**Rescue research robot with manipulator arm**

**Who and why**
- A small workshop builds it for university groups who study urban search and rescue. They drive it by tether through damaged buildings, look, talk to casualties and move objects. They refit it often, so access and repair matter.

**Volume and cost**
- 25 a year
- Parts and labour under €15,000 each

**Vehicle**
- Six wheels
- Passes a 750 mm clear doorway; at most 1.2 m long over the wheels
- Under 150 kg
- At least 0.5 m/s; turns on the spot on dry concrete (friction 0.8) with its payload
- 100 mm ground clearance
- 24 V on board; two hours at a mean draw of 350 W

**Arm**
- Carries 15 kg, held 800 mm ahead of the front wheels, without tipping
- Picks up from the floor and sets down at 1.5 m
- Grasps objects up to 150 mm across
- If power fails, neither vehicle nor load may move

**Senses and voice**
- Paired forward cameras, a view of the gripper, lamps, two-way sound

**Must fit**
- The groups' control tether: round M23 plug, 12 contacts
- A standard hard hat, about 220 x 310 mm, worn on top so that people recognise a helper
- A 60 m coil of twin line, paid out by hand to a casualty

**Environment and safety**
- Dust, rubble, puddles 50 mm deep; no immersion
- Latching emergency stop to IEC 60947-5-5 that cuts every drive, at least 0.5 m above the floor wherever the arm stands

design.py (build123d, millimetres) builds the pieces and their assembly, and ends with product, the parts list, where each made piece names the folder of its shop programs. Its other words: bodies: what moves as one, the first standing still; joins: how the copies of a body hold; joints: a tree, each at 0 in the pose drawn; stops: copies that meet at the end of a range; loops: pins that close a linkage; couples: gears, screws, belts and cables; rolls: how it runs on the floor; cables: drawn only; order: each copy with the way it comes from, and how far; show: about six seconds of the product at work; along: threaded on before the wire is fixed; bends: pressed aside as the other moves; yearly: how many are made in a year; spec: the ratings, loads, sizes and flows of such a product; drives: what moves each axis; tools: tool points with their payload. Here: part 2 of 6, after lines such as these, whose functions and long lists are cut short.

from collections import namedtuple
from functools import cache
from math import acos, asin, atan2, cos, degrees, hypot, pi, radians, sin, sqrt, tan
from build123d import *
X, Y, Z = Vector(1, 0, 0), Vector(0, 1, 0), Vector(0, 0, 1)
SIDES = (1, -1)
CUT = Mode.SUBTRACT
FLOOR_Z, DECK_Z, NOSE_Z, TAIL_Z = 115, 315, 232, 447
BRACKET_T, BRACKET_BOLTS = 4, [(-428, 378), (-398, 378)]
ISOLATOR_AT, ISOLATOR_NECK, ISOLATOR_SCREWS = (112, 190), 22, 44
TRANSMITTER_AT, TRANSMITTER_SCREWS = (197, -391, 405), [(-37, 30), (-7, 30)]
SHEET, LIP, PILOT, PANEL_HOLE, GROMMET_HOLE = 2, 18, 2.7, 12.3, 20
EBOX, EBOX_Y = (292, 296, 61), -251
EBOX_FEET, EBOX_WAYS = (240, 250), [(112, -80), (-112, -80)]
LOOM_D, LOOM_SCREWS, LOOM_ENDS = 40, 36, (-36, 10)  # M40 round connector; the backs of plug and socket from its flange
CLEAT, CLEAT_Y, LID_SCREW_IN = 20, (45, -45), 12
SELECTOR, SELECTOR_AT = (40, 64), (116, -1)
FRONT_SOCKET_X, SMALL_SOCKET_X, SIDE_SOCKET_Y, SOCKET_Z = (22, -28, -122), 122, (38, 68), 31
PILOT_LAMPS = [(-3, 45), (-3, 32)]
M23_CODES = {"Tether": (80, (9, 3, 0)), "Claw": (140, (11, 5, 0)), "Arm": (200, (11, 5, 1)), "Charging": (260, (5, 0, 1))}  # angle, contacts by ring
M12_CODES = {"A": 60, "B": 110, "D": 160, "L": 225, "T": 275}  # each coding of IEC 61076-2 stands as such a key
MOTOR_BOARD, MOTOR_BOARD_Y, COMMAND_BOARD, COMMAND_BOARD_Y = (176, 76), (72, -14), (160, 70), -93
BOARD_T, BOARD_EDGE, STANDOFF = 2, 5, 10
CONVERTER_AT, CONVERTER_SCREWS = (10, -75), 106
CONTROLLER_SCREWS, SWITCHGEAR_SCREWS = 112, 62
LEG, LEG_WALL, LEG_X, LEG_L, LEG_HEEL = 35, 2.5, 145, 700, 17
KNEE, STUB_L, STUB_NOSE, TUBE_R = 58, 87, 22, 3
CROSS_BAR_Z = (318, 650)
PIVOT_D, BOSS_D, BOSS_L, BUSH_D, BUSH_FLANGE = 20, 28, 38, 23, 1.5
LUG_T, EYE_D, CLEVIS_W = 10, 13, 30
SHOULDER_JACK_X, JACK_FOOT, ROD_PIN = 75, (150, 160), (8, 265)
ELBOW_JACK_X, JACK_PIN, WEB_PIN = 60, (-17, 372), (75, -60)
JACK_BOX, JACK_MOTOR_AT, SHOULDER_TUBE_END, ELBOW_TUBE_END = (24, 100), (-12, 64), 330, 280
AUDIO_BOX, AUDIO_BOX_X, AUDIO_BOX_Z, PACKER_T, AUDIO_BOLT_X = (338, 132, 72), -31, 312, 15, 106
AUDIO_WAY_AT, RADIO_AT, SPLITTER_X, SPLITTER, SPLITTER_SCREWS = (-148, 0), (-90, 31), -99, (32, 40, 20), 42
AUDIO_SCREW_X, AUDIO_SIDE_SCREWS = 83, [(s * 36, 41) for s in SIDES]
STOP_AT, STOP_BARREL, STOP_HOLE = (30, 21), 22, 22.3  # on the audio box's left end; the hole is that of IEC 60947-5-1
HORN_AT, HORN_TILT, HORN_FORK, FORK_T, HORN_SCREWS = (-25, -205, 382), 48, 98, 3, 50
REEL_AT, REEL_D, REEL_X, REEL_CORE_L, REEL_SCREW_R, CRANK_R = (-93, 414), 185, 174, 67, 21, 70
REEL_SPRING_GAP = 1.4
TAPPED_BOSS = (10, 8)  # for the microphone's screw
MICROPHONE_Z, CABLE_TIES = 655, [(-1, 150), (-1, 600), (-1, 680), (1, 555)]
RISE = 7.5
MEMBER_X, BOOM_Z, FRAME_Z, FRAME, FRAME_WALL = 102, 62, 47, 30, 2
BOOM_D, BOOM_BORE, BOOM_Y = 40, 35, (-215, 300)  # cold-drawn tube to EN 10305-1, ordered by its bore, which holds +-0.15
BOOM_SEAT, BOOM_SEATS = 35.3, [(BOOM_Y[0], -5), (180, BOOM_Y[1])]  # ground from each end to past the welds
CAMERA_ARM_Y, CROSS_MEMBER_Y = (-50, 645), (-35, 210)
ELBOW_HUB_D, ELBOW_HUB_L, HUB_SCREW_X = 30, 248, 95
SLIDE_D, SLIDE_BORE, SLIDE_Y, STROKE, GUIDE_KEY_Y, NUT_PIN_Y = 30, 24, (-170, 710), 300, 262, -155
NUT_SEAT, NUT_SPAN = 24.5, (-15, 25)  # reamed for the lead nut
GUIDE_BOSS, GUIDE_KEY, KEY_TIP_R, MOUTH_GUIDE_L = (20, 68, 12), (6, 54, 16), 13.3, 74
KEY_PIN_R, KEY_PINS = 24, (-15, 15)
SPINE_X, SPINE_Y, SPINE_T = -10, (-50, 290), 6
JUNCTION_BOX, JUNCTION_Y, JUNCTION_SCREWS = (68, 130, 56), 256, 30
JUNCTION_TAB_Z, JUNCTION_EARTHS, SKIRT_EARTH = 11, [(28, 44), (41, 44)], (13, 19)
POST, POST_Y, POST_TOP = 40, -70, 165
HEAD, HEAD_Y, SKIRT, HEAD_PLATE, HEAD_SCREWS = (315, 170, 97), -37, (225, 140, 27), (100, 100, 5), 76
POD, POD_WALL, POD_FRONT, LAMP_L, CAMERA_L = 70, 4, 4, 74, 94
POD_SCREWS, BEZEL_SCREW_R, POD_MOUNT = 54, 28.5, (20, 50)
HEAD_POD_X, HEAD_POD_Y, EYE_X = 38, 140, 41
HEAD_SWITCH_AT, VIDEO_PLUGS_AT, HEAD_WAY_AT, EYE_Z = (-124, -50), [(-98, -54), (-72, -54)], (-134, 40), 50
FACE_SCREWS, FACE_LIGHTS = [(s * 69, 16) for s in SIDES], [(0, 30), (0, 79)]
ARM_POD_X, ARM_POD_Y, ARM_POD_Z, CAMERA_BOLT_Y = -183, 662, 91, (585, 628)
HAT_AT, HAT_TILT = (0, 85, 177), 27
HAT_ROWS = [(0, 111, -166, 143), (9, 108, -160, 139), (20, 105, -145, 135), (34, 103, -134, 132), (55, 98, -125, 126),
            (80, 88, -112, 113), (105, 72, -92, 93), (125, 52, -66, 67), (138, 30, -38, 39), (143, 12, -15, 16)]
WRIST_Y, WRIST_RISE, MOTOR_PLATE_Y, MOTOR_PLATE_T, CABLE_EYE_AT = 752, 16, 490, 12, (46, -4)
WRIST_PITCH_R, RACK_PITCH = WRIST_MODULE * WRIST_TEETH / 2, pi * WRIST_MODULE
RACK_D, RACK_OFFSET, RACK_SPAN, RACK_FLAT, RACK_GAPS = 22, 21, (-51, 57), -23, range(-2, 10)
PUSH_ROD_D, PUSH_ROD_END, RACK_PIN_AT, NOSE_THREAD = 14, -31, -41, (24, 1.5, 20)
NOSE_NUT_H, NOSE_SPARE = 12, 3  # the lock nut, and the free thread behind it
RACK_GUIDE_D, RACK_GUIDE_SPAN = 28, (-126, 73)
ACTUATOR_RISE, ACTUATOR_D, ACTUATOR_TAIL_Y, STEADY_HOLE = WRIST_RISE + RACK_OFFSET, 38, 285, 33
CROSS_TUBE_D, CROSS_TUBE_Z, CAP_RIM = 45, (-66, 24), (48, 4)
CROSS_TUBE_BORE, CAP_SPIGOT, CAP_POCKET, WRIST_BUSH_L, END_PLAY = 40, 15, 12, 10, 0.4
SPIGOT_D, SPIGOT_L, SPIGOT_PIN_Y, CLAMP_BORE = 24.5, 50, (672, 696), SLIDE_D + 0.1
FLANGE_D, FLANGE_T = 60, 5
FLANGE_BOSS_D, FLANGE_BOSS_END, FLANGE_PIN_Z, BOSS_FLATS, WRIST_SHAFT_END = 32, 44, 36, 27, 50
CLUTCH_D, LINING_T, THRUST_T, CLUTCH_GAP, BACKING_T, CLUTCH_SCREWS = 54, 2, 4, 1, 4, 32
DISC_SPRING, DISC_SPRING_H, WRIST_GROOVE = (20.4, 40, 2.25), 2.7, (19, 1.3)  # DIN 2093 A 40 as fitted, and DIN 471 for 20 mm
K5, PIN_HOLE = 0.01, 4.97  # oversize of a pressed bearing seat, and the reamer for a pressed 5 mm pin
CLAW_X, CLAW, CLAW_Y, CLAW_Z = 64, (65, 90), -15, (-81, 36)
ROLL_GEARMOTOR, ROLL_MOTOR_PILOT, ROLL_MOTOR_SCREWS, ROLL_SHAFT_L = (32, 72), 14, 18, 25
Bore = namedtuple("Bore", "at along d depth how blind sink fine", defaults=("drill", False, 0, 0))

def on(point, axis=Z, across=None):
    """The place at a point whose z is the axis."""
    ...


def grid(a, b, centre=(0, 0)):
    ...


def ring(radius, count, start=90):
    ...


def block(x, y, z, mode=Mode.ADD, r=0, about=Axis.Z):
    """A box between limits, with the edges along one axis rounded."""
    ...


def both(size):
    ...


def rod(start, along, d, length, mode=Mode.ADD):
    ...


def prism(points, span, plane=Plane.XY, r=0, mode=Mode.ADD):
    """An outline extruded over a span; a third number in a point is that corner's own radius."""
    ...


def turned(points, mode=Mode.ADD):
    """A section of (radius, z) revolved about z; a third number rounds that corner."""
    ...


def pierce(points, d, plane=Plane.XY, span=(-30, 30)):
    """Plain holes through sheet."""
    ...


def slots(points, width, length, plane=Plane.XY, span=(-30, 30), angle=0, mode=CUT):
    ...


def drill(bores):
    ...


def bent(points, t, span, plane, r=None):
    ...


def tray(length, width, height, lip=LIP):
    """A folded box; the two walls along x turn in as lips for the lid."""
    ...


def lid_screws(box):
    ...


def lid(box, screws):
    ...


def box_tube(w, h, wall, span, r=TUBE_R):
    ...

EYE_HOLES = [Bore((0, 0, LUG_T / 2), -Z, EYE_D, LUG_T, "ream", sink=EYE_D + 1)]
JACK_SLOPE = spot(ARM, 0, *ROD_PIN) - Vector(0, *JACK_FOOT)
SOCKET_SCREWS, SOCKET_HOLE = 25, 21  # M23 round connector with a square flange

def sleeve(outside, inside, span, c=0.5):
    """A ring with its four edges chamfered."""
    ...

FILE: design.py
def flanged(pitch, width):
    """The foot of a bought unit, with its two screw holes."""
    block(both(pitch + 14), both(width), (0, 3), r=3)
    pierce([(s * pitch / 2, 0) for s in SIDES], 5.5)


def make_drive_controller():
    with BuildPart() as p:
        flanged(CONTROLLER_SCREWS, 80)
        block(both(96), (-26, 40), (3, 26))
        for k in range(-5, 6):
            block((k * 9 - 1, k * 9 + 1), (-26, 40), (26, 40))
        block(both(84), (-40, -26), (3, 20))  # terminals
    return p.part


def make_contactor():
    with BuildPart() as p:
        flanged(SWITCHGEAR_SCREWS, 40)
        block(both(44), both(40), (3, 48), r=5)
        for s in SIDES:
            rod((s * 12, -20, 34), -Y, 8, 12)
    return p.part


def make_main_fuse():
    with BuildPart() as p:
        flanged(SWITCHGEAR_SCREWS, 30)
        block(both(44), both(30), (3, 28), r=3)
        for s in SIDES:
            rod((s * 12, -15, 16), -Y, 8, 12)
    return p.part


def make_fuse_block():
    with BuildPart() as p:
        flanged(SWITCHGEAR_SCREWS, 30)
        block(both(44), both(30), (3, 18), r=3)
    return p.part


def make_isolator():
    with BuildPart() as p:
        block(both(60), both(36), (-30, 0), r=8)
        rod((0, 0, 0), Z, ISOLATOR_NECK, 16)
        block(both(6), both(21), (16, 34), r=3, about=Axis.X)  # handle
        for s in SIDES:
            rod((s * 14, 0, -30), -Z, 8, 12)
            rod((s * ISOLATOR_SCREWS / 2, 0, 0), -Z, 5, 10, CUT)
    return p.part


def make_converter():
    with BuildPart() as p:
        flanged(CONVERTER_SCREWS, 40)
        block(both(88), both(113), (0, 30), r=3)
        block(both(90), both(115), (28, 30), r=4)  # lid
        block(both(1), (55.5, 57), (0, 28), CUT)  # seam between its two terminal covers
        for s in SIDES:
            rod((s * 20, 56, 15), Y, 12, 9)
    return p.part


def make_amplifier():
    with BuildPart() as p:
        flanged(CONVERTER_SCREWS, 60)
        block(both(88), both(60), (3, 34), r=3)
    return p.part


def make_radio():
    with BuildPart() as p:
        flanged(SWITCHGEAR_SCREWS, 32)
        block(both(46), both(32), (3, 22), r=3)
    return p.part


def board_holes(board, y=0, x=0):
    return grid(board[0] - 2 * BOARD_EDGE, board[1] - 2 * BOARD_EDGE, (x, y))


STANDOFFS = [at for y in MOTOR_BOARD_Y for at in board_holes(MOTOR_BOARD, y)] + board_holes(COMMAND_BOARD, COMMAND_BOARD_Y)
STANDOFFS += board_holes(SELECTOR, *SELECTOR_AT[::-1])
EBOX_LIP_SCREWS = lid_screws(EBOX) + [(0, y) for _, y in lid_screws(EBOX)[:2]]
EBOX_LID_SCREWS = EBOX_LIP_SCREWS + [(s * (EBOX[0] / 2 - LID_SCREW_IN), y) for s in SIDES for y in CLEAT_Y]
FRONT_SOCKET_SCREWS = [at for x in FRONT_SOCKET_X for at in grid(SOCKET_SCREWS, SOCKET_SCREWS, (x, SOCKET_Z))]


def make_electronics_box():
    with BuildPart() as p:
        tray(*EBOX)
        front = Plane.XZ.offset(-EBOX[1] / 2)
        pierce(EBOX_LIP_SCREWS, PILOT, Plane.XY.offset(EBOX[2]))
        pierce(grid(*EBOX_FEET), 5.5)
        pierce(STANDOFFS, 4.2)
        pierce(EBOX_WAYS, LOOM_D + 0.5)
        pierce([at for centre in EBOX_WAYS for at in grid(LOOM_SCREWS, LOOM_SCREWS, centre)], 4.2)
        pierce(PILOT_LAMPS, 5.2, front)
        pierce([(x, SOCKET_Z) for x in FRONT_SOCKET_X], SOCKET_HOLE, front)
        pierce([(SMALL_SOCKET_X, SOCKET_Z)], PANEL_HOLE, front)
        pierce([(y, SOCKET_Z) for y in SIDE_SOCKET_Y], PANEL_HOLE, Plane.YZ, both(EBOX[0]))
        pierce(FRONT_SOCKET_SCREWS, 4.2, front)
    return p.part


def cleat(height, width):
    """An angle inside a box's end wall, for a screw of the lid; its origin lies on the wall's outer top edge."""
    bent([(-SHEET, -height), (-SHEET, 0), (-CLEAT, 0)], SHEET, both(width), Plane.XZ)
    pierce([(-LID_SCREW_IN, 0)], PILOT)


def make_lid_cleat():
    with BuildPart() as p:
        cleat(16, CLEAT)
    return p.part


def make_electronics_lid():
    with BuildPart() as p:
        lid(EBOX, EBOX_LID_SCREWS)
        pierce([(CONVERTER_AT[0] + s * CONVERTER_SCREWS / 2, CONVERTER_AT[1]) for s in SIDES], 6.4)
    return p.part


def bare_board(board):
    block(both(board[0]), both(board[1]), (0, BOARD_T))
    pierce(board_holes(board), 3.2)


def make_motor_board():
    with BuildPart() as p:
        bare_board(MOTOR_BOARD)
    return p.part


def make_command_board():
    with BuildPart() as p:
        bare_board(COMMAND_BOARD)
    return p.part


def make_video_selector():
    with BuildPart() as p:
        bare_board(SELECTOR)
        block(both(SELECTOR[0] - 6), both(SELECTOR[1] - 24), (BOARD_T, 12), r=1)
    return p.part


def coding(angle, r, size, span, mode):
    """A connector's master key on +x and its coding key, or their keyways."""
    with BuildSketch(Plane.XY.offset(span[0])) as keys:
        with Locations(Rot(0, 0, 0), Rot(0, 0, angle)), Locations((r, 0)):
            Rectangle(*size)
    extrude(keys.sketch, span[1] - span[0], mode=mode)


def make_socket(duty):
    with BuildPart() as p:
        angle, contacts = M23_CODES[duty]
        block(both(32), both(32), (0, 2), r=3)
        rod((0, 0, -14), Z, 20, 14)
        rod((0, 0, 0), Z, 23, 16)
        pierce(grid(SOCKET_SCREWS, SOCKET_SCREWS), 3.4)
        pierce([(0, 0)], 17, span=(11, 17))
        coding(angle, 8, (2, 2), (11, 16), Mode.ADD)
        pierce([at for r, count in zip((6, 3, 0), contacts) for at in ring(r, count)], 1, span=(6, 12))
    return p.part


def make_plug(duty):
    with BuildPart() as p:
        turned([(11.5, 6), (13.5, 6), (13.5, 22), (11, 23), (11, 32), (12.5, 33), (12.5, 42), (9, 44), (6.5, 64), (0, 64), (0, 11.5),
                (8.3, 11.5), (8.3, 16), (11.5, 16)])
        coding(M23_CODES[duty][0], 8, (2.4, 2.4), (11, 16), CUT)
        pierce(ring(14, 18), 2, span=(9, 20))
        block(both(30), both(8), (44, 52), r=2)  # cable clamp
    return p.part


def make_loom_socket(angle):
    with BuildPart() as p:
        block(both(46), both(46), (0, 2), r=4)
        rod((0, 0, 0), Z, 34, LOOM_ENDS[1])
        rod((0, 0, 0), -Z, LOOM_D, 22)
        pierce([(0, 0)], 32, span=(-22, -17))
        coding(angle, 15, (3, 3), (-22, -17), Mode.ADD)
        pierce(grid(LOOM_SCREWS, LOOM_SCREWS), 3.4)
    return p.part


def make_loom_plug(angle):
    with BuildPart() as p:
        r = LOOM_D / 2
        turned([(r, -10), (r + 3, -10), (r + 3, -28), (r - 2, -29), (r - 2, LOOM_ENDS[0]), (0, LOOM_ENDS[0]), (0, -17.5), (15.8, -17.5),
                (15.8, -22), (r, -22)])
        coding(angle, 15, (3.4, 3.4), (-22, -17), CUT)
    return p.part


def make_pilot_lamp():
    with BuildPart() as p:
        turned([(0, 0), (2.9, 0), (2.9, 1), (2.5, 1), (2.5, 8.6, 2.4), (0, 8.6)])
        block(both(3), both(0.5), (-4, 0))
    return p.part


def panel_part(head, behind):
    """A part for a 12 mm panel hole: its head's section, and an M12 x 1 barrel."""
    turned([(0, -behind), (4.5, -behind), (4.5, -12), (6, -12), (6, 0), *head])


def make_small_socket(code):
    with BuildPart() as p:
        panel_part([(9, 0), (9, 2), (6, 2), (6, 10), (4.2, 10), (4.2, 5), (0, 5)], 16)
        coding(M12_CODES[code], 4, (2, 1.2), (5, 10), Mode.ADD)
    return p.part


def make_small_plug(code):
    with BuildPart() as p:
        turned([(6, 3), (7.5, 3), (7.5, 14), (6.5, 15), (6.5, 30), (4, 38), (0, 38), (0, 5.5), (4, 5.5), (4, 10), (6, 10)])
        coding(M12_CODES[code], 4, (2.4, 1.6), (5, 10), CUT)
    return p.part


def make_fuse_holder():
    with BuildPart() as p:
        panel_part([(8, 0), (8, 3), (6, 3), (6, 8, 1), (0, 8)], 26)
        block(both(12), both(1.2), (6.5, 8), CUT)
    return p.part


def make_key_switch():
    with BuildPart() as p:
        panel_part([(11, 0), (11, 2), (8, 5), (0, 5)], 24)
        block(both(1.6), both(9), (0, 5), CUT)
    return p.part


def make_reset_button():
    with BuildPart() as p:
        panel_part([(9, 0), (9, 3), (5, 3), (5, 6), (10, 6), (10, 11, 4), (0, 11)], 26)
    return p.part


def make_stop_button():
    with BuildPart() as p:  # a 40 mm mushroom, 0.6 to 0.8 m above the floor
        r = STOP_BARREL / 2
        turned([(0, -40), (r - 1, -40), (r - 1, -12), (r, -12), (r, 0), (15, 0), (15, 10), (10, 12), (10, 20), (20, 20), (20, 32, 8), (0, 32)])
    return p.part


def make_stop_button_nut():
    with BuildPart() as p:
        sleeve(28, STOP_BARREL, (0, 6))
        pierce(ring(14.5, 6), 3)  # notches for its key
    return p.part


def make_grommet(hole, wall=SHEET):
    with BuildPart() as p:
        r, lip = hole / 2, hole / 2 + (1.5 if wall == SHEET else 1)
        turned([(r - 2.5, -3, 1), (lip, -3, 2), (lip, 0), (r, 0), (r, wall), (lip, wall), (lip, wall + 3, 2), (r - 2.5, wall + 3, 1)])
    return p.part


def make_transmitter():
    with BuildPart() as p:
        block((0, 35), both(92), (0, 164), r=2)
        block((34, 36), both(94), (56, 57), CUT)  # seam of the battery door
        pierce(TRANSMITTER_SCREWS, 5, Plane.YZ, (0, 10))
        for z, d, length in ((164, 16, 8), (172, 12, 10), (182, 15, 16), (198, 9, 12)):  # aerial plug
            rod((17, 0, z), Z, d, length)
        for y, z, d in ((-30, 14, 10), (34, 20, 10), (-34, 120, 5)):
            rod((35, y, z), X, d, d / 2)
        rod((28, -46, 156), -Y, 5, 2)  # screw of its cover
        block((2, 33), (-47.5, -46), (10, 45), r=2, about=Axis.Y)  # terminal cover
        for z in (15, 31, 40):
            rod((28, -47.5, z), -Y, 6, 2.5)
    return p.part


def make_aerial():
    with BuildPart() as p:
        turned([(0, -16), (4, -16), (4, 0), (13, 0), (13, 8), (8, 14), (8, 26), (10, 28), (10, 44), (4, 54), (0, 54)])
        whip = Z.rotate(Axis.X, -5)
        rod((0, 0, 50), whip, 3, 1210)
        rod(Z * 50 + whip * 1200, whip, 7, 12)  # blunt tip
    return p.part


def make_mast():
    with BuildPart() as p:
        coils = [(r, 150 + 6 * k + dz) for k in range(14) for r, dz in ((8, 0), (10.5, 2), (10.5, 4))]
        turned([(0, -16), (4, -16), (4, 0), (11, 0), (11, 146), *coils, (8, 234), (10, 236), (10, 244), (6.5, 250), (6.5, 548),
                (13, 550), (13, 558), (4, 562), (4, 570), (7, 572), (7, 580, 3), (0, 580)])
    return p.part


# ================================================================ screw jacks: z from the foot pin to the rod's eye
def jack_gearbox(gap, width):
    block(both(60), both(62), JACK_BOX, r=8)
    block(both(63), both(65), (JACK_BOX[1] - 6, JACK_BOX[1]), r=9)
    for s in SIDES:
        prism([(-14, JACK_BOX[0]), (-14, -14, 13), (14, -14, 13), (14, JACK_BOX[0])], sorted((s * gap / 2, s * width / 2)), Plane.YZ)
        for x in (-12, 0, 12):  # ribs
            block((x - 2, x + 2), (s * 31, s * 32.5), (JACK_BOX[0] + 6, JACK_BOX[1] - 6))
    pierce([(0, 0)], EYE_D, Plane.YZ)
    for at in grid(46, 48):
        rod((*at, JACK_BOX[0]), -Z, 7, 3)
    rod((0, -22, JACK_BOX[0]), Z, 12, 4, CUT)  # sunk grease plug
    block((30, 30.6), (0, 22), (39, 90), r=2, about=Axis.X)  # blank rating plate
    for z in (47, 81):
        rod((30, -15, z), X, 7, 2)
    rod((-30, *JACK_MOTOR_AT), -X, 20, 2)
    rod((-32, *JACK_MOTOR_AT), X, 16, 12, CUT)


def make_jack_gearbox():
    with BuildPart() as p:
        jack_gearbox(LUG_T + 0.6, CLEVIS_W)
        pierce([(0, 0)], 26, span=(34, JACK_BOX[1]))
        rod((0, 0, JACK_BOX[1]), -Z, 34, 20, CUT)
    return p.part


def make_jack_motor():
    with BuildPart() as p:
        turned([(0, -12), (8, -12), (8, 0), (30, 0), (33, 6), (45, 6, 3), (48, 14), (55, 14), (55, 19), (48, 19),
                (45, 26, 3), (16, 26), (14, 31), (0, 31)])
        for at in ring(51.5, 6):
            rod((*at, 12.5), Z, 4.5, 8)
    return p.part


def make_jack_tube(end):
    with BuildPart() as p:
        z = JACK_BOX[1]
        turned([(12.55, z - 20), (17, z - 20), (17, z), (21, z), (21, z + 8), (17, z + 10), (17, end - 16), (18, end - 16),
                (18, end - 2), (16, end), (12.55, end)])
    return p.part


def make_jack_rod(length):
    with BuildPart() as p:
        rod((0, 0, -40), -Z, 25, length - 40)
        prism([(-13, -40), (13, -40), (13, 13, 12), (-13, 13, 12)], both(CLEVIS_W), Plane.YZ)
        block(both(LUG_T + 0.6), both(30), (-26, 14), CUT)
        pierce([(0, 0)], EYE_D, Plane.YZ)
    return p.part


CLIP_GROOVE = (CLEVIS_W + 0.4, CLEVIS_W + 1.7)


def make_clevis_pin():
    with BuildPart() as p:
        r, (g0, g1) = EYE_D / 2 - 0.04, CLIP_GROOVE
        turned([(0, -3), (8.5, -3), (9, -2.5), (9, 0), (r, 0), (r, g0), (5, g0), (5, g1), (r, g1), (r, g1 + 2.3), (r - 1, g1 + 3.3), (0, g1 + 3.3)])
    return p.part


def make_boot():
    with BuildPart() as p:
        outside = [(30, 150), (32, 196, 20), (41, 222, 22), (28, 252, 50), (18.2, 306), (18.2, 313)]  # its neck is stretched over the tube
        turned(outside + [(r - 2.1, *rest) for r, *rest in outside[::-1]])
        deck = on((0, *JACK_FOOT), JACK_SLOPE, X).inverse() * Pos(0, 0, DECK_Z + SHEET + 1)
        split(bisect_by=Plane(deck))
    return p.part


# ================================================================ lower arm
def mitre(z, angle, keep):
    split(bisect_by=Plane(on((0, 0, z), Z.rotate(Axis.X, angle))), keep=keep)


LEG_HOLES = [Bore((LEG / 2, 0, 0), -X, BOSS_D, LEG), Bore((LEG / 2, 0, MICROPHONE_Z), -X, TAPPED_BOSS[0] + 0.1, LEG_WALL)]
TAPPED_BOSS_HOLES = [Bore((0, 0, TAPPED_BOSS[1]), -Z, 4, TAPPED_BOSS[1], "tap")]
STUB_HOLES = [Bore((LEG / 2, 0, STUB_L), -X, BOSS_D, LEG)]
CROSS_BAR_L = 2 * LEG_X - LEG
CROSS_BAR_HOLES = [Bore((0, LEG / 2, SPLITTER_X + s * SPLITTER_SCREWS / 2), -Y, 3, LEG_WALL, "tap") for s in SIDES]  # in the upper bar they only vent


def make_leg():
    with BuildPart() as p:
        box_tube(LEG, LEG, LEG_WALL, (-LEG_HEEL, LEG_L + LEG))
        mitre(LEG_L, -KNEE / 2, Keep.BOTTOM)
        drill(LEG_HOLES)
    return p.part


def make_leg_stub():
    with BuildPart() as p:
        box_tube(LEG, LEG, LEG_WALL, (-LEG, STUB_L + STUB_NOSE))
        mitre(0, KNEE / 2, Keep.TOP)
        drill(STUB_HOLES)
    return p.part


def make_cross_bar():
    with BuildPart() as p:
        box_tube(LEG, LEG, LEG_WALL, both(CROSS_BAR_L))
        drill(CROSS_BAR_HOLES)
    return p.part


def make_pivot_boss():
    with BuildPart() as p:
        sleeve(BOSS_D, BUSH_D, both(BOSS_L), 0.6)
    return p.part


def make_tapped_boss():
    with BuildPart() as p:
        rod((0, 0, 0), Z, *TAPPED_BOSS)
        chamfer(p.edges().sort_by(Axis.Z)[-1], 1)  # for the weld, which is dressed flush
        drill(TAPPED_BOSS_HOLES)
    return p.part


def make_pivot_bush(length):
    with BuildPart() as p:
        turned([(PIVOT_D / 2, -length), (BUSH_D / 2 - 0.4, -length), (BUSH_D / 2 + 0.02, 1 - length), (BUSH_D / 2 + 0.02, 0), (15, 0),
                (15, BUSH_FLANGE), (PIVOT_D / 2, BUSH_FLANGE)])
    return p.part


def pivot_shaft_holes(end):
    return [Bore((0, 0, s * end), Z * -s, 10, 22, "tap", True) for s in SIDES]


def make_pivot_shaft(end):
    with BuildPart() as p:
        Cylinder(PIVOT_D / 2 - 0.03, 2 * end)
        chamfer(p.edges().filter_by(GeomType.CIRCLE), 1)
        drill(pivot_shaft_holes(end))
    return p.part


def lug(pin, root):
    """A lug from the face of the middle cross bar to a pin at its origin."""
    rise = 1 if pin[1] > root else -1
    prism([(-14 - pin[0], root - pin[1]), (14 - pin[0], root - pin[1]), (11, 14 * rise, 11), (-16, 14 * rise, 11)], both(LUG_T))
    drill(EYE_HOLES)


def make_rod_lug():
    with BuildPart() as p:
        lug(ROD_PIN, CROSS_BAR_Z[0] - LEG / 2)
    return p.part


def make_jack_lug():
    with BuildPart() as p:
        lug(JACK_PIN, CROSS_BAR_Z[0] + LEG / 2)
    return p.part


PACKER_HOLES = [Bore((s * AUDIO_BOLT_X, 0, 0), Z, 6, PACKER_T, "tap") for s in SIDES]
AUDIO_BOLTS = [(s * AUDIO_BOLT_X - AUDIO_BOX_X, CROSS_BAR_Z[0] - AUDIO_BOX_Z) for s in SIDES]
AMPLIFIER_SCREWS = [(s * CONVERTER_SCREWS / 2 - AUDIO_BOX_X, -15) for s in SIDES]
RADIO_SCREWS = [(RADIO_AT[0] + s * SWITCHGEAR_SCREWS / 2, RADIO_AT[1]) for s in SIDES]
AUDIO_LIP_SCREWS = lid_screws(AUDIO_BOX) + [(s * AUDIO_SCREW_X, lid_screws(AUDIO_BOX)[0][1]) for s in SIDES]
AUDIO_LID_SCREWS = AUDIO_LIP_SCREWS + [(s * (AUDIO_BOX[0] / 2 - LID_SCREW_IN), 0) for s in SIDES]
FORK_SCREWS = [(HORN_AT[0] - AUDIO_BOX_X + s * HORN_SCREWS / 2, lid_screws(AUDIO_BOX)[0][1]) for s in SIDES]


def make_packer():
    with BuildPart() as p:
        block(both(2 * AUDIO_BOLT_X + 24), both(25), (0, PACKER_T))
        drill(PACKER_HOLES)
    return p.part


def make_audio_box():
    with BuildPart() as p:
        tray(*AUDIO_BOX)
        lips = Plane.XY.offset(AUDIO_BOX[2])
        pierce(AUDIO_LIP_SCREWS, PILOT, lips)
        pierce(FORK_SCREWS, 6.4, lips)
        pierce(AUDIO_BOLTS, 6.6)
        pierce(AMPLIFIER_SCREWS + RADIO_SCREWS, 6.4)
        pierce(AUDIO_SIDE_SCREWS, 4, Plane.YZ, both(AUDIO_BOX[0]))
        pierce([AUDIO_WAY_AT], GROMMET_HOLE)
        pierce([STOP_AT], STOP_HOLE, Plane.YZ.offset(-AUDIO_BOX[0] / 2))
    return p.part


def make_audio_cleat():
    with BuildPart() as p:
        cleat(36, 86)
        pierce([(y, z - AUDIO_BOX[2]) for y, z in AUDIO_SIDE_SCREWS], PILOT, Plane.YZ)
    return p.part


def make_audio_lid():
    with BuildPart() as p:
        lid(AUDIO_BOX, AUDIO_LID_SCREWS)
        pierce(FORK_SCREWS, 6)
    return p.part


HORN_PIVOT = (HORN_AT[2] - AUDIO_BOX_Z - FORK_SCREWS[0][1], -HORN_AT[1] - LEG / 2 - PACKER_T - AUDIO_BOX[2] - SHEET)


def make_horn_bracket(s):
    with BuildPart() as p:  # the horn's fork is in two halves
        x, (y, z) = HORN_FORK / 2, HORN_PIVOT
        bent([(0, 0), (s * x, 0), (s * x, 20)][::s], FORK_T, both(26), Plane.XZ)
        prism([(-13, 20), (13, 20), (y + 14, z + 12, 9), (y - 10, z + 12, 9)], sorted((s * x, s * (x - FORK_T))), Plane.YZ)
        pierce([HORN_PIVOT], 6.6, Plane.YZ, both(HORN_FORK))
        pierce([(s * HORN_SCREWS / 2, 0)], 6)
    return p.part


def make_horn():
    with BuildPart() as p:
        with BuildSketch(Plane.XZ):
            with BuildLine():
                Polyline((0, 95), (0, -25), (24, -25), (26, -28), (31, -28))
                Spline((31, -28), (39, -22), (42, -12))
                Polyline((42, -12), (45, -11), (45, -5), (43, -4), (43, 12))
                Spline((43, 12), (53, 48), (65, 82), (77, 110))
                Polyline((77, 110), (84, 111), (85, 119), (82, 122), (76, 121), (74, 110))
                Spline((74, 110), (62, 82), (50, 48), (41, 20))
                Polyline((41, 20), (28, 20), (22, 80))
                RadiusArc((22, 80), (0, 95), -26)
            make_face()
        revolve(axis=Axis.Z)
        block(both(12), (-50, -42), (-12, -2), r=2)  # catch of the driver's cap
        rod((FORK_T - HORN_FORK / 2, 0, 0), X, 20, HORN_FORK - 2 * FORK_T)
        for s in SIDES:
            rod((s * 34, 0, 0), X * s, 6, 20, CUT)
    return p.part


def make_cable_tie():
    with BuildPart() as p:
        for t, mode in ((1.2, Mode.ADD), (0, CUT)):
            a, r = LEG / 2 + t, TUBE_R + t
            prism([(-a, -a, r), (a, -a, r), (a + 13, 0, r + 3), (a, a, r), (-a, a, r)], both(4.8), mode=mode)
        block((2, 10), (-LEG / 2 - 6, -LEG / 2), both(7), r=1)
        block((5.4, 6.6), (-LEG / 2 - 30, -LEG / 2 - 6), both(4.8))  # its free tail
    return p.part


def make_claw_connector():
    with BuildPart() as p:
        turned([(2.9, 0), (5, 0), (8, 10), (8, 30), (9, 30), (9, 42), (8, 42), (8, 54), (5, 64), (2.9, 64)])
    return p.part


def make_cable_splitter():
    with BuildPart() as p:
        block(both(SPLITTER_SCREWS + 8), both(16), (0, 3), r=3)
        block(both(SPLITTER[0]), both(SPLITTER[1]), (0, SPLITTER[2]), r=4)
        pierce([(s * SPLITTER_SCREWS / 2, 0) for s in SIDES], 3.4)
    return p.part


def make_card(size):
    with BuildPart() as p:
        block(both(size[0]), both(size[1]), (0, 1))
    return p.part


def make_microphone():
    with BuildPart() as p:
        block((-30, 8), both(38), (0, 35), r=3, about=Axis.X)
        pierce([(0, 0)], 4.5, span=(0, 40))
        pierce([(y, 18 + z) for y, z in [(0, 0), *ring(8, 6)]], 3, Plane.YZ, (-30, -28))
    return p.part


# ================================================================ wire reel
REEL_BRACKET_HOLES = [Bore((*REEL_AT, LUG_T), -Z, 10, LUG_T, "tap")]
REEL_W = REEL_CORE_L + 2 * SHEET
SPINDLE_FOOT = LEG_X + LEG / 2 - TUBE_R - REEL_X
REEL_CORE_HOLES = [Bore((*at, z), along, 4, 11, "tap", True) for at in ring(REEL_SCREW_R, 3) for z, along in ((0, Z), (REEL_CORE_L, -Z))]


def make_reel_bracket():
    with BuildPart() as p:
        y, z = REEL_AT
        prism([(-LEG / 2, z - 25), (-LEG / 2, z + 25), (y - 16, z + 15, 12), (y - 16, z - 15, 12)], (0, LUG_T))
        drill(REEL_BRACKET_HOLES)
    return p.part


def make_reel_spindle():
    with BuildPart() as p:
        end = REEL_W + REEL_SPRING_GAP  # the bolt tightens on this end, and leaves the wave washer half pressed
        turned([(5.1, SPINDLE_FOOT), (11, SPINDLE_FOOT), (11, 0), (7.9, 0), (7.9, end - 0.5), (7.4, end), (5.1, end)])
    return p.part


def make_wave_washer():
    with BuildPart() as p:
        t, low, high = 0.5, -0.1, REEL_SPRING_GAP + 0.1
        with BuildSketch(Plane.XZ):
            with BuildLine():
                ThreePointArc((-15, high - t), (0, low), (15, high - t))
                Polyline((15, high - t), (16, high - t), (16, high), (15, high))
                ThreePointArc((15, high), (0, low + t), (-15, high))
                Polyline((-15, high), (-16, high), (-16, high - t), (-15, high - t))
            make_face()
        extrude(amount=16, both=True)
        turned([(8.5, -1), (14.9, -1), (14.9, 3), (8.5, 3)], Mode.INTERSECT)
    return p.part


def make_reel_core():
    with BuildPart() as p:
        sleeve(58, 16, (0, REEL_CORE_L))
        drill(REEL_CORE_HOLES)
    return p.part


def make_reel_disc():
    with BuildPart() as p:
        rod((0, 0, 0), Z, REEL_D, SHEET)
        pierce([(0, 0)], 16.6)
        pierce(ring(REEL_SCREW_R, 3), 4.5)
        pierce([(CRANK_R, 0)], 5.5)
        pierce(ring(85, 2), 4)  # for the wire's end
    return p.part


REEL_CRANK_HOLES = [Bore((0, 0, 0), Z, 5, 12, "tap", True)]


def make_reel_crank():
    with BuildPart() as p:
        turned([(0, 0), (7, 0), (7, 34), (5, 38), (0, 38)])
        drill(REEL_CRANK_HOLES)
    return p.part


def make_reel_wire():
    with BuildPart() as p:
        turns, width = 15, 4
        with BuildSketch(Plane.XZ):
            with BuildLine():
                outside = [(78 + 3 * sin(pi * k / turns), width * k) for k in range(turns + 1)]
                for a, b in zip(outside, outside[1:]):
                    RadiusArc(a, b, -2.2)
                Polyline(outside[-1], (29, turns * width), (29, 0), outside[0])
            make_face()
        revolve(axis=Axis.Z)
    return p.part


# ================================================================ forearm
ELBOW_HUB_BORE = [Bore((0, 0, s * ELBOW_HUB_L / 2), Z * -s, PIVOT_D, ELBOW_HUB_L / 2 + 2, "ream", sink=PIVOT_D + 1.5) for s in SIDES]
ELBOW_HUB_HOLES = [Bore((ELBOW_HUB_D / 2, 0, s * HUB_SCREW_X), -X, 6, 7, "tap") for s in SIDES]
WEB_HOLES = [Bore((*WEB_PIN, LUG_T / 2), -Z, EYE_D, LUG_T, "ream", sink=EYE_D + 1)]
GEARBOX_SCREW_Y = BOOM_Y[0] + 15
BOOM_TUBE_HOLES = [Bore((0, BOOM_D / 2, GEARBOX_SCREW_Y), -Y, 5.5, BOOM_D)]
CAMERA_ARM_HOLES = [Bore((0, FRAME / 2, y), -Y, 11, FRAME) for y in CAMERA_BOLT_Y]
CROSS_MEMBER_HOLES = [Bore((0, FRAME / 2, SPINE_X), -Y, 11, FRAME)]
CROSS_MEMBER_X = (FRAME / 2 - MEMBER_X, MEMBER_X)
GUIDE_BOSS_HOLES = [Bore((GUIDE_BOSS[0] / 2, y, KEY_PIN_R - BOOM_SEAT / 2), -X, PIN_HOLE, GUIDE_BOSS[0], "ream") for y in KEY_PINS]
KEY_REACH = (GUIDE_KEY[1] - GUIDE_KEY[0]) / 2  # from the guide key's middle to the centres of its round ends
BOSS_WINDOW, KEY_SLOT, LINER_SLOT = GUIDE_BOSS[0] + 0.3, GUIDE_KEY[0] + 0.1, GUIDE_KEY[0] + 0.4
SPINE_HOLES = [*[Bore((0, y, SPINE_T), -Z, 7, SPINE_T) for y in CROSS_MEMBER_Y],
               *[Bore((0, JUNCTION_Y + s * JUNCTION_SCREWS / 2, SPINE_T), -Z, 5, SPINE_T, "tap") for s in SIDES]]
HEAD_PLATE_HOLES = [Bore((*at, HEAD_PLATE[2]), -Z, 5, HEAD_PLATE[2], "tap") for at in grid(HEAD_SCREWS, HEAD_SCREWS)]


def make_elbow_hub():
    with BuildPart() as p:
        Cylinder(ELBOW_HUB_D / 2, ELBOW_HUB_L)
        drill(ELBOW_HUB_BORE + ELBOW_HUB_HOLES)
    return p.part


def make_forearm_web():
    with BuildPart() as p:
        top, (y, z) = FRAME_Z - FRAME / 2, WEB_PIN
        back, front = CROSS_MEMBER_Y[0] - 12, CROSS_MEMBER_Y[1] + 12
        prism([(back, top), (back, 14, 6), (-16, -25, 20), (y - 16, -25, 6), (y - 16, z - 16, 14), (y + 12, z - 16, 14),
               (y + 45, -4, 40), (front, 14, 4), (front, top)], both(LUG_T))
        pierce([(0, 0)], ELBOW_HUB_D + 0.2)
        slots([(68, 4)], 26, 70)
        drill(WEB_HOLES)
    return p.part

def make_boom_tube():
    with BuildPart() as p:
        turned([(BOOM_BORE / 2, BOOM_Y[0]), (BOOM_D / 2, BOOM_Y[0]), (BOOM_D / 2, BOOM_Y[1]), (BOOM_BORE / 2, BOOM_Y[1])])
        for span in BOOM_SEATS:
            pierce([(0, 0)], BOOM_SEAT, span=span)
        slots([(GUIDE_KEY_Y, 0)], BOSS_WINDOW, 2 * KEY_REACH + BOSS_WINDOW, Plane.ZX, (0, BOOM_D))
        drill(BOOM_TUBE_HOLES)
    return p.part


def make_guide_boss(slot=KEY_SLOT):
    with BuildPart() as p:
        slots([(0, 0)], *GUIDE_BOSS[:2], span=(0, GUIDE_BOSS[2]), angle=90, mode=Mode.ADD)
        if slot:
            slots([(0, 0)], slot, 2 * KEY_REACH + slot, angle=90)
        drill(GUIDE_BOSS_HOLES)
    return p.part


def make_camera_arm():
    with BuildPart() as p:
        box_tube(FRAME, FRAME, FRAME_WALL, CAMERA_ARM_Y)
        drill(CAMERA_ARM_HOLES)
    return p.part


def make_cross_member():
    with BuildPart() as p:
        box_tube(FRAME, FRAME, FRAME_WALL, CROSS_MEMBER_X)
        pierce([(BOOM_Z - FRAME_Z, MEMBER_X)], BOOM_D, Plane.YZ)
        drill(CROSS_MEMBER_HOLES)
    return p.part


def make_crush_sleeve():
    with BuildPart() as p:
        rod((0, 0, 0), -Z, 10.9, FRAME)
        chamfer(p.edges().filter_by(GeomType.CIRCLE), 1)  # for the welds, which are dressed flush
        pierce([(0, 0)], 6.6)
    return p.part


def make_spine():
    with BuildPart() as p:
        block(both(32), SPINE_Y, (0, SPINE_T))
        drill(SPINE_HOLES)
    return p.part


def make_head_post():
    with BuildPart() as p:
        box_tube(POST, POST, FRAME_WALL, (FRAME_Z - 12, POST_TOP + POST))
        mitre(POST_TOP, -RISE, Keep.BOTTOM)
    return p.part


def make_head_plate():
    with BuildPart() as p:
        block(both(HEAD_PLATE[0]), both(HEAD_PLATE[1]), (0, HEAD_PLATE[2]), r=10)
        drill(HEAD_PLATE_HOLES)
    return p.part


def make_junction_box():
    with BuildPart() as p:
        tray(*JUNCTION_BOX)
        pierce(lid_screws(JUNCTION_BOX), PILOT, Plane.XY.offset(JUNCTION_BOX[2]))
        pierce([(s * JUNCTION_SCREWS / 2, 0) for s in SIDES], 5.5)
        pierce([(0, JUNCTION_BOX[2] / 2)], GROMMET_HOLE, Plane.XZ, both(JUNCTION_BOX[1]))
        pierce([(0, JUNCTION_TAB_Z), *JUNCTION_EARTHS], PILOT, Plane.YZ.offset(JUNCTION_BOX[0] / 2), both(2 * SHEET))
    return p.part


def make_junction_lid():
    with BuildPart() as p:
        lid(JUNCTION_BOX, lid_screws(JUNCTION_BOX))
    return p.part


def make_junction_tab():
    with BuildPart() as p:
        block(both(16), (-15, 7), (0, SHEET), r=2)
        pierce([(0, 0)], 4)
    return p.part


def make_terminal_strip():
    with BuildPart() as p:
        flanged(JUNCTION_SCREWS, 56)
        block(both(18), both(56), (3, 36))
        pierce([(4 * s, 6 * k) for s in SIDES for k in range(-4, 5)], 4, span=(32, 36))
    return p.part


# ================================================================ extension
SLIDE_TUBE_HOLES = [Bore((SLIDE_D / 2, 0, NUT_PIN_Y), -X, PIN_HOLE, SLIDE_D, "ream"),
                    Bore((0, 0, SLIDE_Y[1]), -Z, SPIGOT_D, SPIGOT_L + 3, "ream", True, SPIGOT_D + 1),
                    Bore((0, 0, SLIDE_Y[0]), Z, NUT_SEAT, NUT_SPAN[1] - NUT_SPAN[0] + 3, "ream", True, NUT_SEAT + 1),
                    *[Bore((SLIDE_D / 2, 0, y), -X, 6, SLIDE_D) for y in SPIGOT_PIN_Y]]
SLIDE_KEYWAY = (KEY_SLOT, 2, GUIDE_KEY_Y - STROKE - KEY_REACH, GUIDE_KEY_Y + KEY_REACH)  # width, depth and the centres of its ends
GUIDE_KEY_HOLES = [Bore((GUIDE_KEY[0] / 2, y, KEY_PIN_R - KEY_TIP_R), -X, 5.2, GUIDE_KEY[0]) for y in KEY_PINS]  # their play lets the key lie flat
TAIL_GUIDE_HOLES = [Bore((BOOM_BORE / 2, 0, 0), -X, 5, BOOM_BORE)]


def make_slide_tube():
    with BuildPart() as p:
        turned([(SLIDE_BORE / 2, SLIDE_Y[0]), (SLIDE_D / 2, SLIDE_Y[0]), (SLIDE_D / 2, SLIDE_Y[1]), (SLIDE_BORE / 2, SLIDE_Y[1])])
        width, depth, start, end = SLIDE_KEYWAY
        slots([((start + end) / 2, 0)], width, end - start + width, Plane.ZX, (SLIDE_D / 2 - depth, SLIDE_D))
        drill(SLIDE_TUBE_HOLES)
    return p.part


def make_tail_guide():
    with BuildPart() as p:
        sleeve(BOOM_BORE - 0.4, SLIDE_D + 0.1, both(30), 0.6)
        drill(TAIL_GUIDE_HOLES)
    return p.part


def make_mouth_guide():
    with BuildPart() as p:
        a, b, end = SLIDE_D / 2 + 0.1, BOOM_SEAT / 2 - 0.06, -MOUTH_GUIDE_L
        turned([(a, end + 1), (a + 0.6, end), (b - 0.5, end), (b, end + 1), (b, 0), (BOOM_D / 2, 0), (BOOM_D / 2, 3), (a, 3)])
        slots([(GUIDE_KEY_Y - BOOM_Y[1], 0)], LINER_SLOT, 2 * KEY_REACH + LINER_SLOT, Plane.ZX, (0, BOOM_D))
    return p.part


def make_extension_gearbox():
    with BuildPart() as p:
        jack_gearbox(26, 44)
        rod((0, 0, JACK_BOX[1]), Z, BOOM_SEAT - 0.1, 30)
        pierce([(0, 0)], 16.1, span=(JACK_BOX[1] - 25, JACK_BOX[1] + 30))
        pierce([(0, JACK_BOX[1] + 15)], 5, Plane.XZ)
    return p.part


def make_lead_screw():
    with BuildPart() as p:
        rod((0, 0, 0), Z, 16, STROKE + 120)
    return p.part


def make_lead_nut():
    with BuildPart() as p:
        sleeve(NUT_SEAT - 0.1, 16.1, NUT_SPAN)
        for s in SIDES:
            rod((s * 9, 0, 0), X * s, 5, 5, CUT)
    return p.part


def make_guide_key():
    with BuildPart() as p:
        slots([(0, 0)], *GUIDE_KEY[:2], span=(0, GUIDE_KEY[2]), angle=90, mode=Mode.ADD)
        drill(GUIDE_KEY_HOLES)
    return p.part


# ================================================================ head, lamps and cameras
HEAD_LID_SCREWS = [(x, s * lid_screws(HEAD)[0][1]) for x in (-145, 15) for s in SIDES]
NECK_SCREWS = grid(HEAD_SCREWS, HEAD_SCREWS, (-HEAD_Y, 0))
TERMINALS_Y = -HEAD_Y - HEAD_SCREWS / 2  # the terminal block lies under the two rear screws of the neck
FACE_HOLES = [(s * EYE_X, EYE_Z) for s in SIDES] + FACE_LIGHTS
POD_WAY = sum(POD_MOUNT) / 2
POD_HOLES = [*[Bore((0, POD / 2, -z), -Y, 4, POD_WALL, "tap") for z in POD_MOUNT], Bore((0, POD / 2, -POD_WAY), -Y, 12, POD_WALL)]
SPARE_MOUNTS = [Bore((-POD / 2, y, -z), X, 4, POD_WALL, "tap") for y, z in zip((18, -18), POD_MOUNT)]  # screws shut them
POD_FACE_HOLES = [Bore((*at, POD_FRONT), -Z, 4, POD_FRONT, "tap") for at in grid(POD_SCREWS, POD_SCREWS)]
POD_FRONT_HOLES = POD_FACE_HOLES + [Bore((*at, POD_FRONT), -Z, 3, POD_FRONT, "tap") for at in ring(BEZEL_SCREW_R, 3)]
BEZEL_HOLES = [Bore((*at, 5), -Z, 3.4, 5) for at in ring(BEZEL_SCREW_R, 3)]


def make_head_box():
    with BuildPart() as p:
        tray(*HEAD)
        pierce(HEAD_LID_SCREWS, PILOT, Plane.XY.offset(HEAD[2]))
        pierce(NECK_SCREWS, 5.5)
        pierce(VIDEO_PLUGS_AT, PANEL_HOLE)
        pierce([HEAD_WAY_AT], GROMMET_HOLE)
        pierce(FACE_HOLES, PANEL_HOLE, Plane.YZ.offset(HEAD[0] / 2))
        pierce(FACE_SCREWS, PILOT, Plane.YZ.offset(HEAD[0] / 2))
    return p.part


def make_head_face():
    with BuildPart() as p:
        block(both(HEAD[1] - 6), (3, HEAD[2] - 1), (0, SHEET), r=2)
        pierce(FACE_HOLES, PANEL_HOLE)
        pierce(FACE_SCREWS, 4)
    return p.part


def make_face_light():
    with BuildPart() as p:
        panel_part([(0, 0)], 16)
        block(both(25), both(25), (0, 6), r=2)
        block(both(20), both(20), (5, 6), CUT, r=1)
    return p.part


def make_head_lid():
    with BuildPart() as p:
        lid(HEAD, HEAD_LID_SCREWS)
        pierce([(HEAD_POD_Y - z, s * HEAD_POD_X) for z in POD_MOUNT for s in SIDES], 4.5)
        pierce([(HEAD_POD_Y - POD_WAY, s * HEAD_POD_X) for s in SIDES] + [HEAD_SWITCH_AT], PANEL_HOLE)
    return p.part


def make_head_skirt():
    with BuildPart() as p:
        tray(*SKIRT, lip=0)
        pierce(NECK_SCREWS, 5.5)
        pierce([(x, -y) for x, y in VIDEO_PLUGS_AT], PANEL_HOLE)
        pierce([SKIRT_EARTH], PILOT, Plane.YZ.offset(-SKIRT[0] / 2))
    return p.part


def make_head_terminals():
    with BuildPart() as p:
        flanged(HEAD_SCREWS, 30)
        block(both(56), both(30), (3, 22))
        pierce([(8 * k - 20, 8 * s) for s in SIDES for k in range(6)], 4, span=(18, 22))
    return p.part


def make_lamp_box():
    with BuildPart() as p:
        box_tube(POD, POD, POD_WALL, (-LAMP_L, 0))
        drill(POD_HOLES)
    return p.part


def make_camera_box():
    with BuildPart() as p:
        box_tube(POD, POD, POD_WALL, (-CAMERA_L, 0))
        drill(POD_HOLES + SPARE_MOUNTS)
    return p.part


def make_box_front():
    with BuildPart() as p:
        block(both(POD), both(POD), (0, POD_FRONT), r=3)
        pierce([(0, 0)], 45)
        drill(POD_FRONT_HOLES)
    return p.part


def make_box_face():
    with BuildPart() as p:
        block(both(POD), both(POD), (0, POD_FRONT), r=3)
        pierce([(0, 0)], PANEL_HOLE)
        drill(POD_FACE_HOLES)
    return p.part


def make_box_back():
    with BuildPart() as p:
        block(both(POD), both(POD), (-SHEET, 0), r=3)
        pierce(grid(POD_SCREWS, POD_SCREWS), 4.5)
    return p.part


def make_bezel():
    with BuildPart() as p:
        turned([(25.2, 0), (32.5, 0), (32.5, 4.5), (32, 5), (23, 5), (22, 4), (22, 2), (25.2, 2)])
        drill(BEZEL_HOLES)
    return p.part


def make_lamp():
    with BuildPart() as p:  # MR16
        turned([(0, -40), (8, -40), (8, -28), (18, -18, 20), (22, 0), (25, 0), (25, 2), (21, 2), (12, 4, 30), (0, 4)])
    return p.part


def make_arm_camera():
    with BuildPart() as p:
        turned([(0, -50), (21, -50), (21, 0), (25, 0), (25, 2), (18, 2), (18, 8), (14, 8), (12, 3), (8, 3), (4, 5, 8), (0, 5)])
    return p.part


def make_eye_camera():
    with BuildPart() as p:
        block(both(32), both(32), (-16, 0), r=2)
        turned([(0, 0), (6, 0), (6, 11), (4, 11), (3, 9), (0, 10)])
    return p.part


def make_lens_ring():
    with BuildPart() as p:
        turned([(6, 0), (17, 0), (17, 8), (14, 8), (10, 5), (6, 5)])
    return p.part


def make_lamp_switch():
    with BuildPart() as p:
        panel_part([(9, 0), (9, 3), (6, 3), (6, 10), (7.5, 11), (7.5, 22, 2), (0, 22)], 24)
    return p.part


def make_video_coupler():
    with BuildPart() as p:
        panel_part([(8, 0), (8, 3), (5, 3), (5, 34), (6, 36), (6, 58), (4, 62), (0, 62)], 16)
    return p.part


def make_camera_bracket():
    with BuildPart() as p:
        x = ARM_POD_X + POD / 2
        bent([(x, ARM_POD_Z + POD + 16), (x, BOOM_Z), (FRAME / 2 - MEMBER_X, BOOM_Z)], BRACKET_T, (-655, -570), Plane.XZ)
        pierce([(-MEMBER_X, y) for y in CAMERA_BOLT_Y], 6.6, Plane.XY.offset(BOOM_Z))
        for z in (ARM_POD_Z, ARM_POD_Z + POD):
            pierce([(ARM_POD_Y - y, z) for y in POD_MOUNT], 4.5, Plane.YZ.offset(x))
            pierce([(ARM_POD_Y - POD_WAY, z)], PANEL_HOLE, Plane.YZ.offset(x))
    return p.part


def make_hard_hat():
    def dome(wall):
        rows = [Plane((0, (back + front) / 2, z - wall * (z / 143 if z else 1))) * Wire([Edge.make_ellipse(x - wall, (front - back) / 2 - wall)])
                for z, x, back, front in HAT_ROWS]
        return Solid.make_loft(rows)

    with BuildPart() as p:
        add(dome(0))
        add(dome(2.5), mode=CUT)
        with BuildSketch(Plane.XY.offset(-12)):  # head band
            Ellipse(93, 120)
            Ellipse(91, 118, mode=CUT)
        extrude(amount=30)
        rod((0, 118.5, 2), Y, 26, 9)  # its ratchet knob
        seat = HEAD[2] + SHEET + POD - HAT_AT[2]
        prism([(-103.5, -42), (103.5, -42), (106.5, -20), (-106.5, -20)], (seat, seat + 2), Plane.XY.rotated((-HAT_TILT, 0, 0)))  # cradle strap
    return p.part


# ================================================================ wrist: x along the forearm, y up, z outboard
MOTOR_PLATE_HOLES = [Bore((CABLE_EYE_AT[0], -CABLE_EYE_AT[1], MOTOR_PLATE_T), -Z, 24, MOTOR_PLATE_T, "ream"),
                     Bore((12, 27, MOTOR_PLATE_T / 2), -X, 5.5, 11.5), Bore((-12, 27, MOTOR_PLATE_T / 2), X, 5, 10.5, "tap")]
CLAW_WALL, CLAW_LID_T = 2, 6
# The slip clutch, from the flange outward: lining, the claw's wall, lining, thrust ring, backing plate, disc spring and circlip.
# Four set screws in the backing plate load the spring to 4.4 kN, so that the claw gives way at 58 N m, under the actuator's rating.
CLAW_FACE = CLAW_X - CLAW[0] / 2
LINING_Z = (CLAW_FACE - LINING_T, CLAW_FACE + CLAW_WALL)
FLANGE_Z, THRUST_Z = (LINING_Z[0] - FLANGE_T, LINING_Z[0]), LINING_Z[1] + LINING_T
FLATS_Z, BACKING_Z = THRUST_Z - 1, THRUST_Z + THRUST_T + CLUTCH_GAP
WRIST_CLIP_Z = BACKING_Z + BACKING_T + DISC_SPRING_H
NOSE_SPAN = (RACK_GUIDE_SPAN[0] - NOSE_NUT_H - NOSE_SPARE, RACK_GUIDE_SPAN[0] + NOSE_THREAD[2])
BUSH_SEATS = (CROSS_TUBE_Z[0] + CAP_SPIGOT, CROSS_TUBE_Z[1] - WRIST_BUSH_L)  # the faces that the two bushes' flanges lie on
SHAFT_SHOULDERS = (BUSH_SEATS[0] + BUSH_FLANGE + END_PLAY / 2, BUSH_SEATS[1] - BUSH_FLANGE - END_PLAY / 2)
JOURNAL_D, JOURNALS = PIVOT_D - 0.04, [(BUSH_SEATS[0] - WRIST_BUSH_L - 1, SHAFT_SHOULDERS[0]), (SHAFT_SHOULDERS[1], WRIST_SHAFT_END)]
CAP_END, CAP_SCREW_Z, CAP_SCREW_WAYS = CROSS_TUBE_Z[0] - CAP_RIM[1], CROSS_TUBE_Z[0] + CAP_SPIGOT / 2, [X.rotate(Axis.Z, 110 * s) for s in SIDES]
GUIDE_NOTCH, SADDLE = RACK_GUIDE_D + 0.1, CROSS_TUBE_D + 0.1
CROSS_TUBE_HOLES = [Bore(out * CROSS_TUBE_D / 2 + Z * CAP_SCREW_Z, -out, 4.3, 3) for out in CAP_SCREW_WAYS]
CROSS_TUBE_SEAT = [Bore((0, 0, CROSS_TUBE_Z[1]), -Z, BUSH_D, WRIST_BUSH_L, "ream")]
WRIST_CAP_HOLES = [Bore((0, 0, CAP_END), Z, 10, 7, "tap", fine=1),
                   *[Bore(out * CROSS_TUBE_BORE / 2 + Z * CAP_SCREW_Z, -out, 4, 9, "tap") for out in CAP_SCREW_WAYS]]
RACK_GUIDE_BORE = Bore((0, 0, RACK_GUIDE_SPAN[0]), Z, RACK_D, RACK_SPAN[1] + 7 - RACK_GUIDE_SPAN[0], "ream", True)
RACK_GUIDE_THREAD = Bore((0, 0, RACK_GUIDE_SPAN[0]), Z, NOSE_THREAD[0], NOSE_THREAD[2] + 3, "tap", True, fine=NOSE_THREAD[1])
WRIST_SPIGOT_HOLES = [Bore((SPIGOT_D / 2, 0, y), -X, 6, SPIGOT_D) for y in SPIGOT_PIN_Y]
RACK_LINE = RACK_OFFSET - WRIST_PITCH_R  # the pitch line, from the rack's axis
RACK_SOCKET = Bore((0, 0, RACK_SPAN[0]), Z, PUSH_ROD_D, PUSH_ROD_END + 1 - RACK_SPAN[0], "ream", True, PUSH_ROD_D + 1)
RACK_HOLES = [Bore((0, RACK_D / 2, RACK_PIN_AT), -Y, 5.97, RACK_D, "ream")]
WRIST_SHAFT_HOLES = [Bore((PIVOT_D / 2, 0, FLANGE_PIN_Z), -X, 8, PIVOT_D, "ream")]
WRIST_FLANGE_HOLES = [Bore((FLANGE_BOSS_D / 2, 0, FLANGE_PIN_Z), -X, 7.97, FLANGE_BOSS_D, "ream")]


def make_motor_plate(bore=CLAMP_BORE):
    with BuildPart() as p:
        x, y = CABLE_EYE_AT[0], -CABLE_EYE_AT[1]
        prism([(-24, -61, 22), (24, -61, 22), (24, y - 23, 5), (x + 23, y - 23, 21), (x + 23, y + 16, 14), (12, y + 16), (12, 35, 2),
               (-12, 35, 2), (-12, 20, 2), (-24, 10, 6)], (0, MOTOR_PLATE_T))
        pierce([(0, 0)], bore)
        pierce([(0, -ACTUATOR_RISE)], STEADY_HOLE)
        block(both(3), (0, 40), (0, MOTOR_PLATE_T), CUT)  # the slit that the screw draws shut
        drill(MOTOR_PLATE_HOLES)
    return p.part


def make_cable_eye():
    with BuildPart() as p:
        r, z = 12.04, MOTOR_PLATE_T + 0.2  # groove to DIN 471 for 24 mm
        turned([(10, -6), (21, -6), (22, -5), (22, 0), (r, 0), (r, z), (11.45, z), (11.45, z + 1.3), (r, z + 1.3), (r, z + 4.3), (r - 0.5, z + 4.8),
                (9, z + 4.8), (8, z + 3.8), (8, -4)])
    return p.part


def gearmotor(d, length, pilot, screws):
    r = d / 2
    turned([(0, -length), (r - 3, -length), (r - 1, 2 - length), (r - 1, -0.45 * length), (r, -0.45 * length), (r, 0),
            (pilot / 2 - 0.03, 0), (pilot / 2 - 0.03, 2), (4.05, 2), (4.05, -16), (0, -16)])
    pierce(grid(screws, screws), 3, span=(-8, 0))


def make_roll_motor():
    with BuildPart() as p:
        gearmotor(*ROLL_GEARMOTOR, ROLL_MOTOR_PILOT, ROLL_MOTOR_SCREWS)
    return p.part
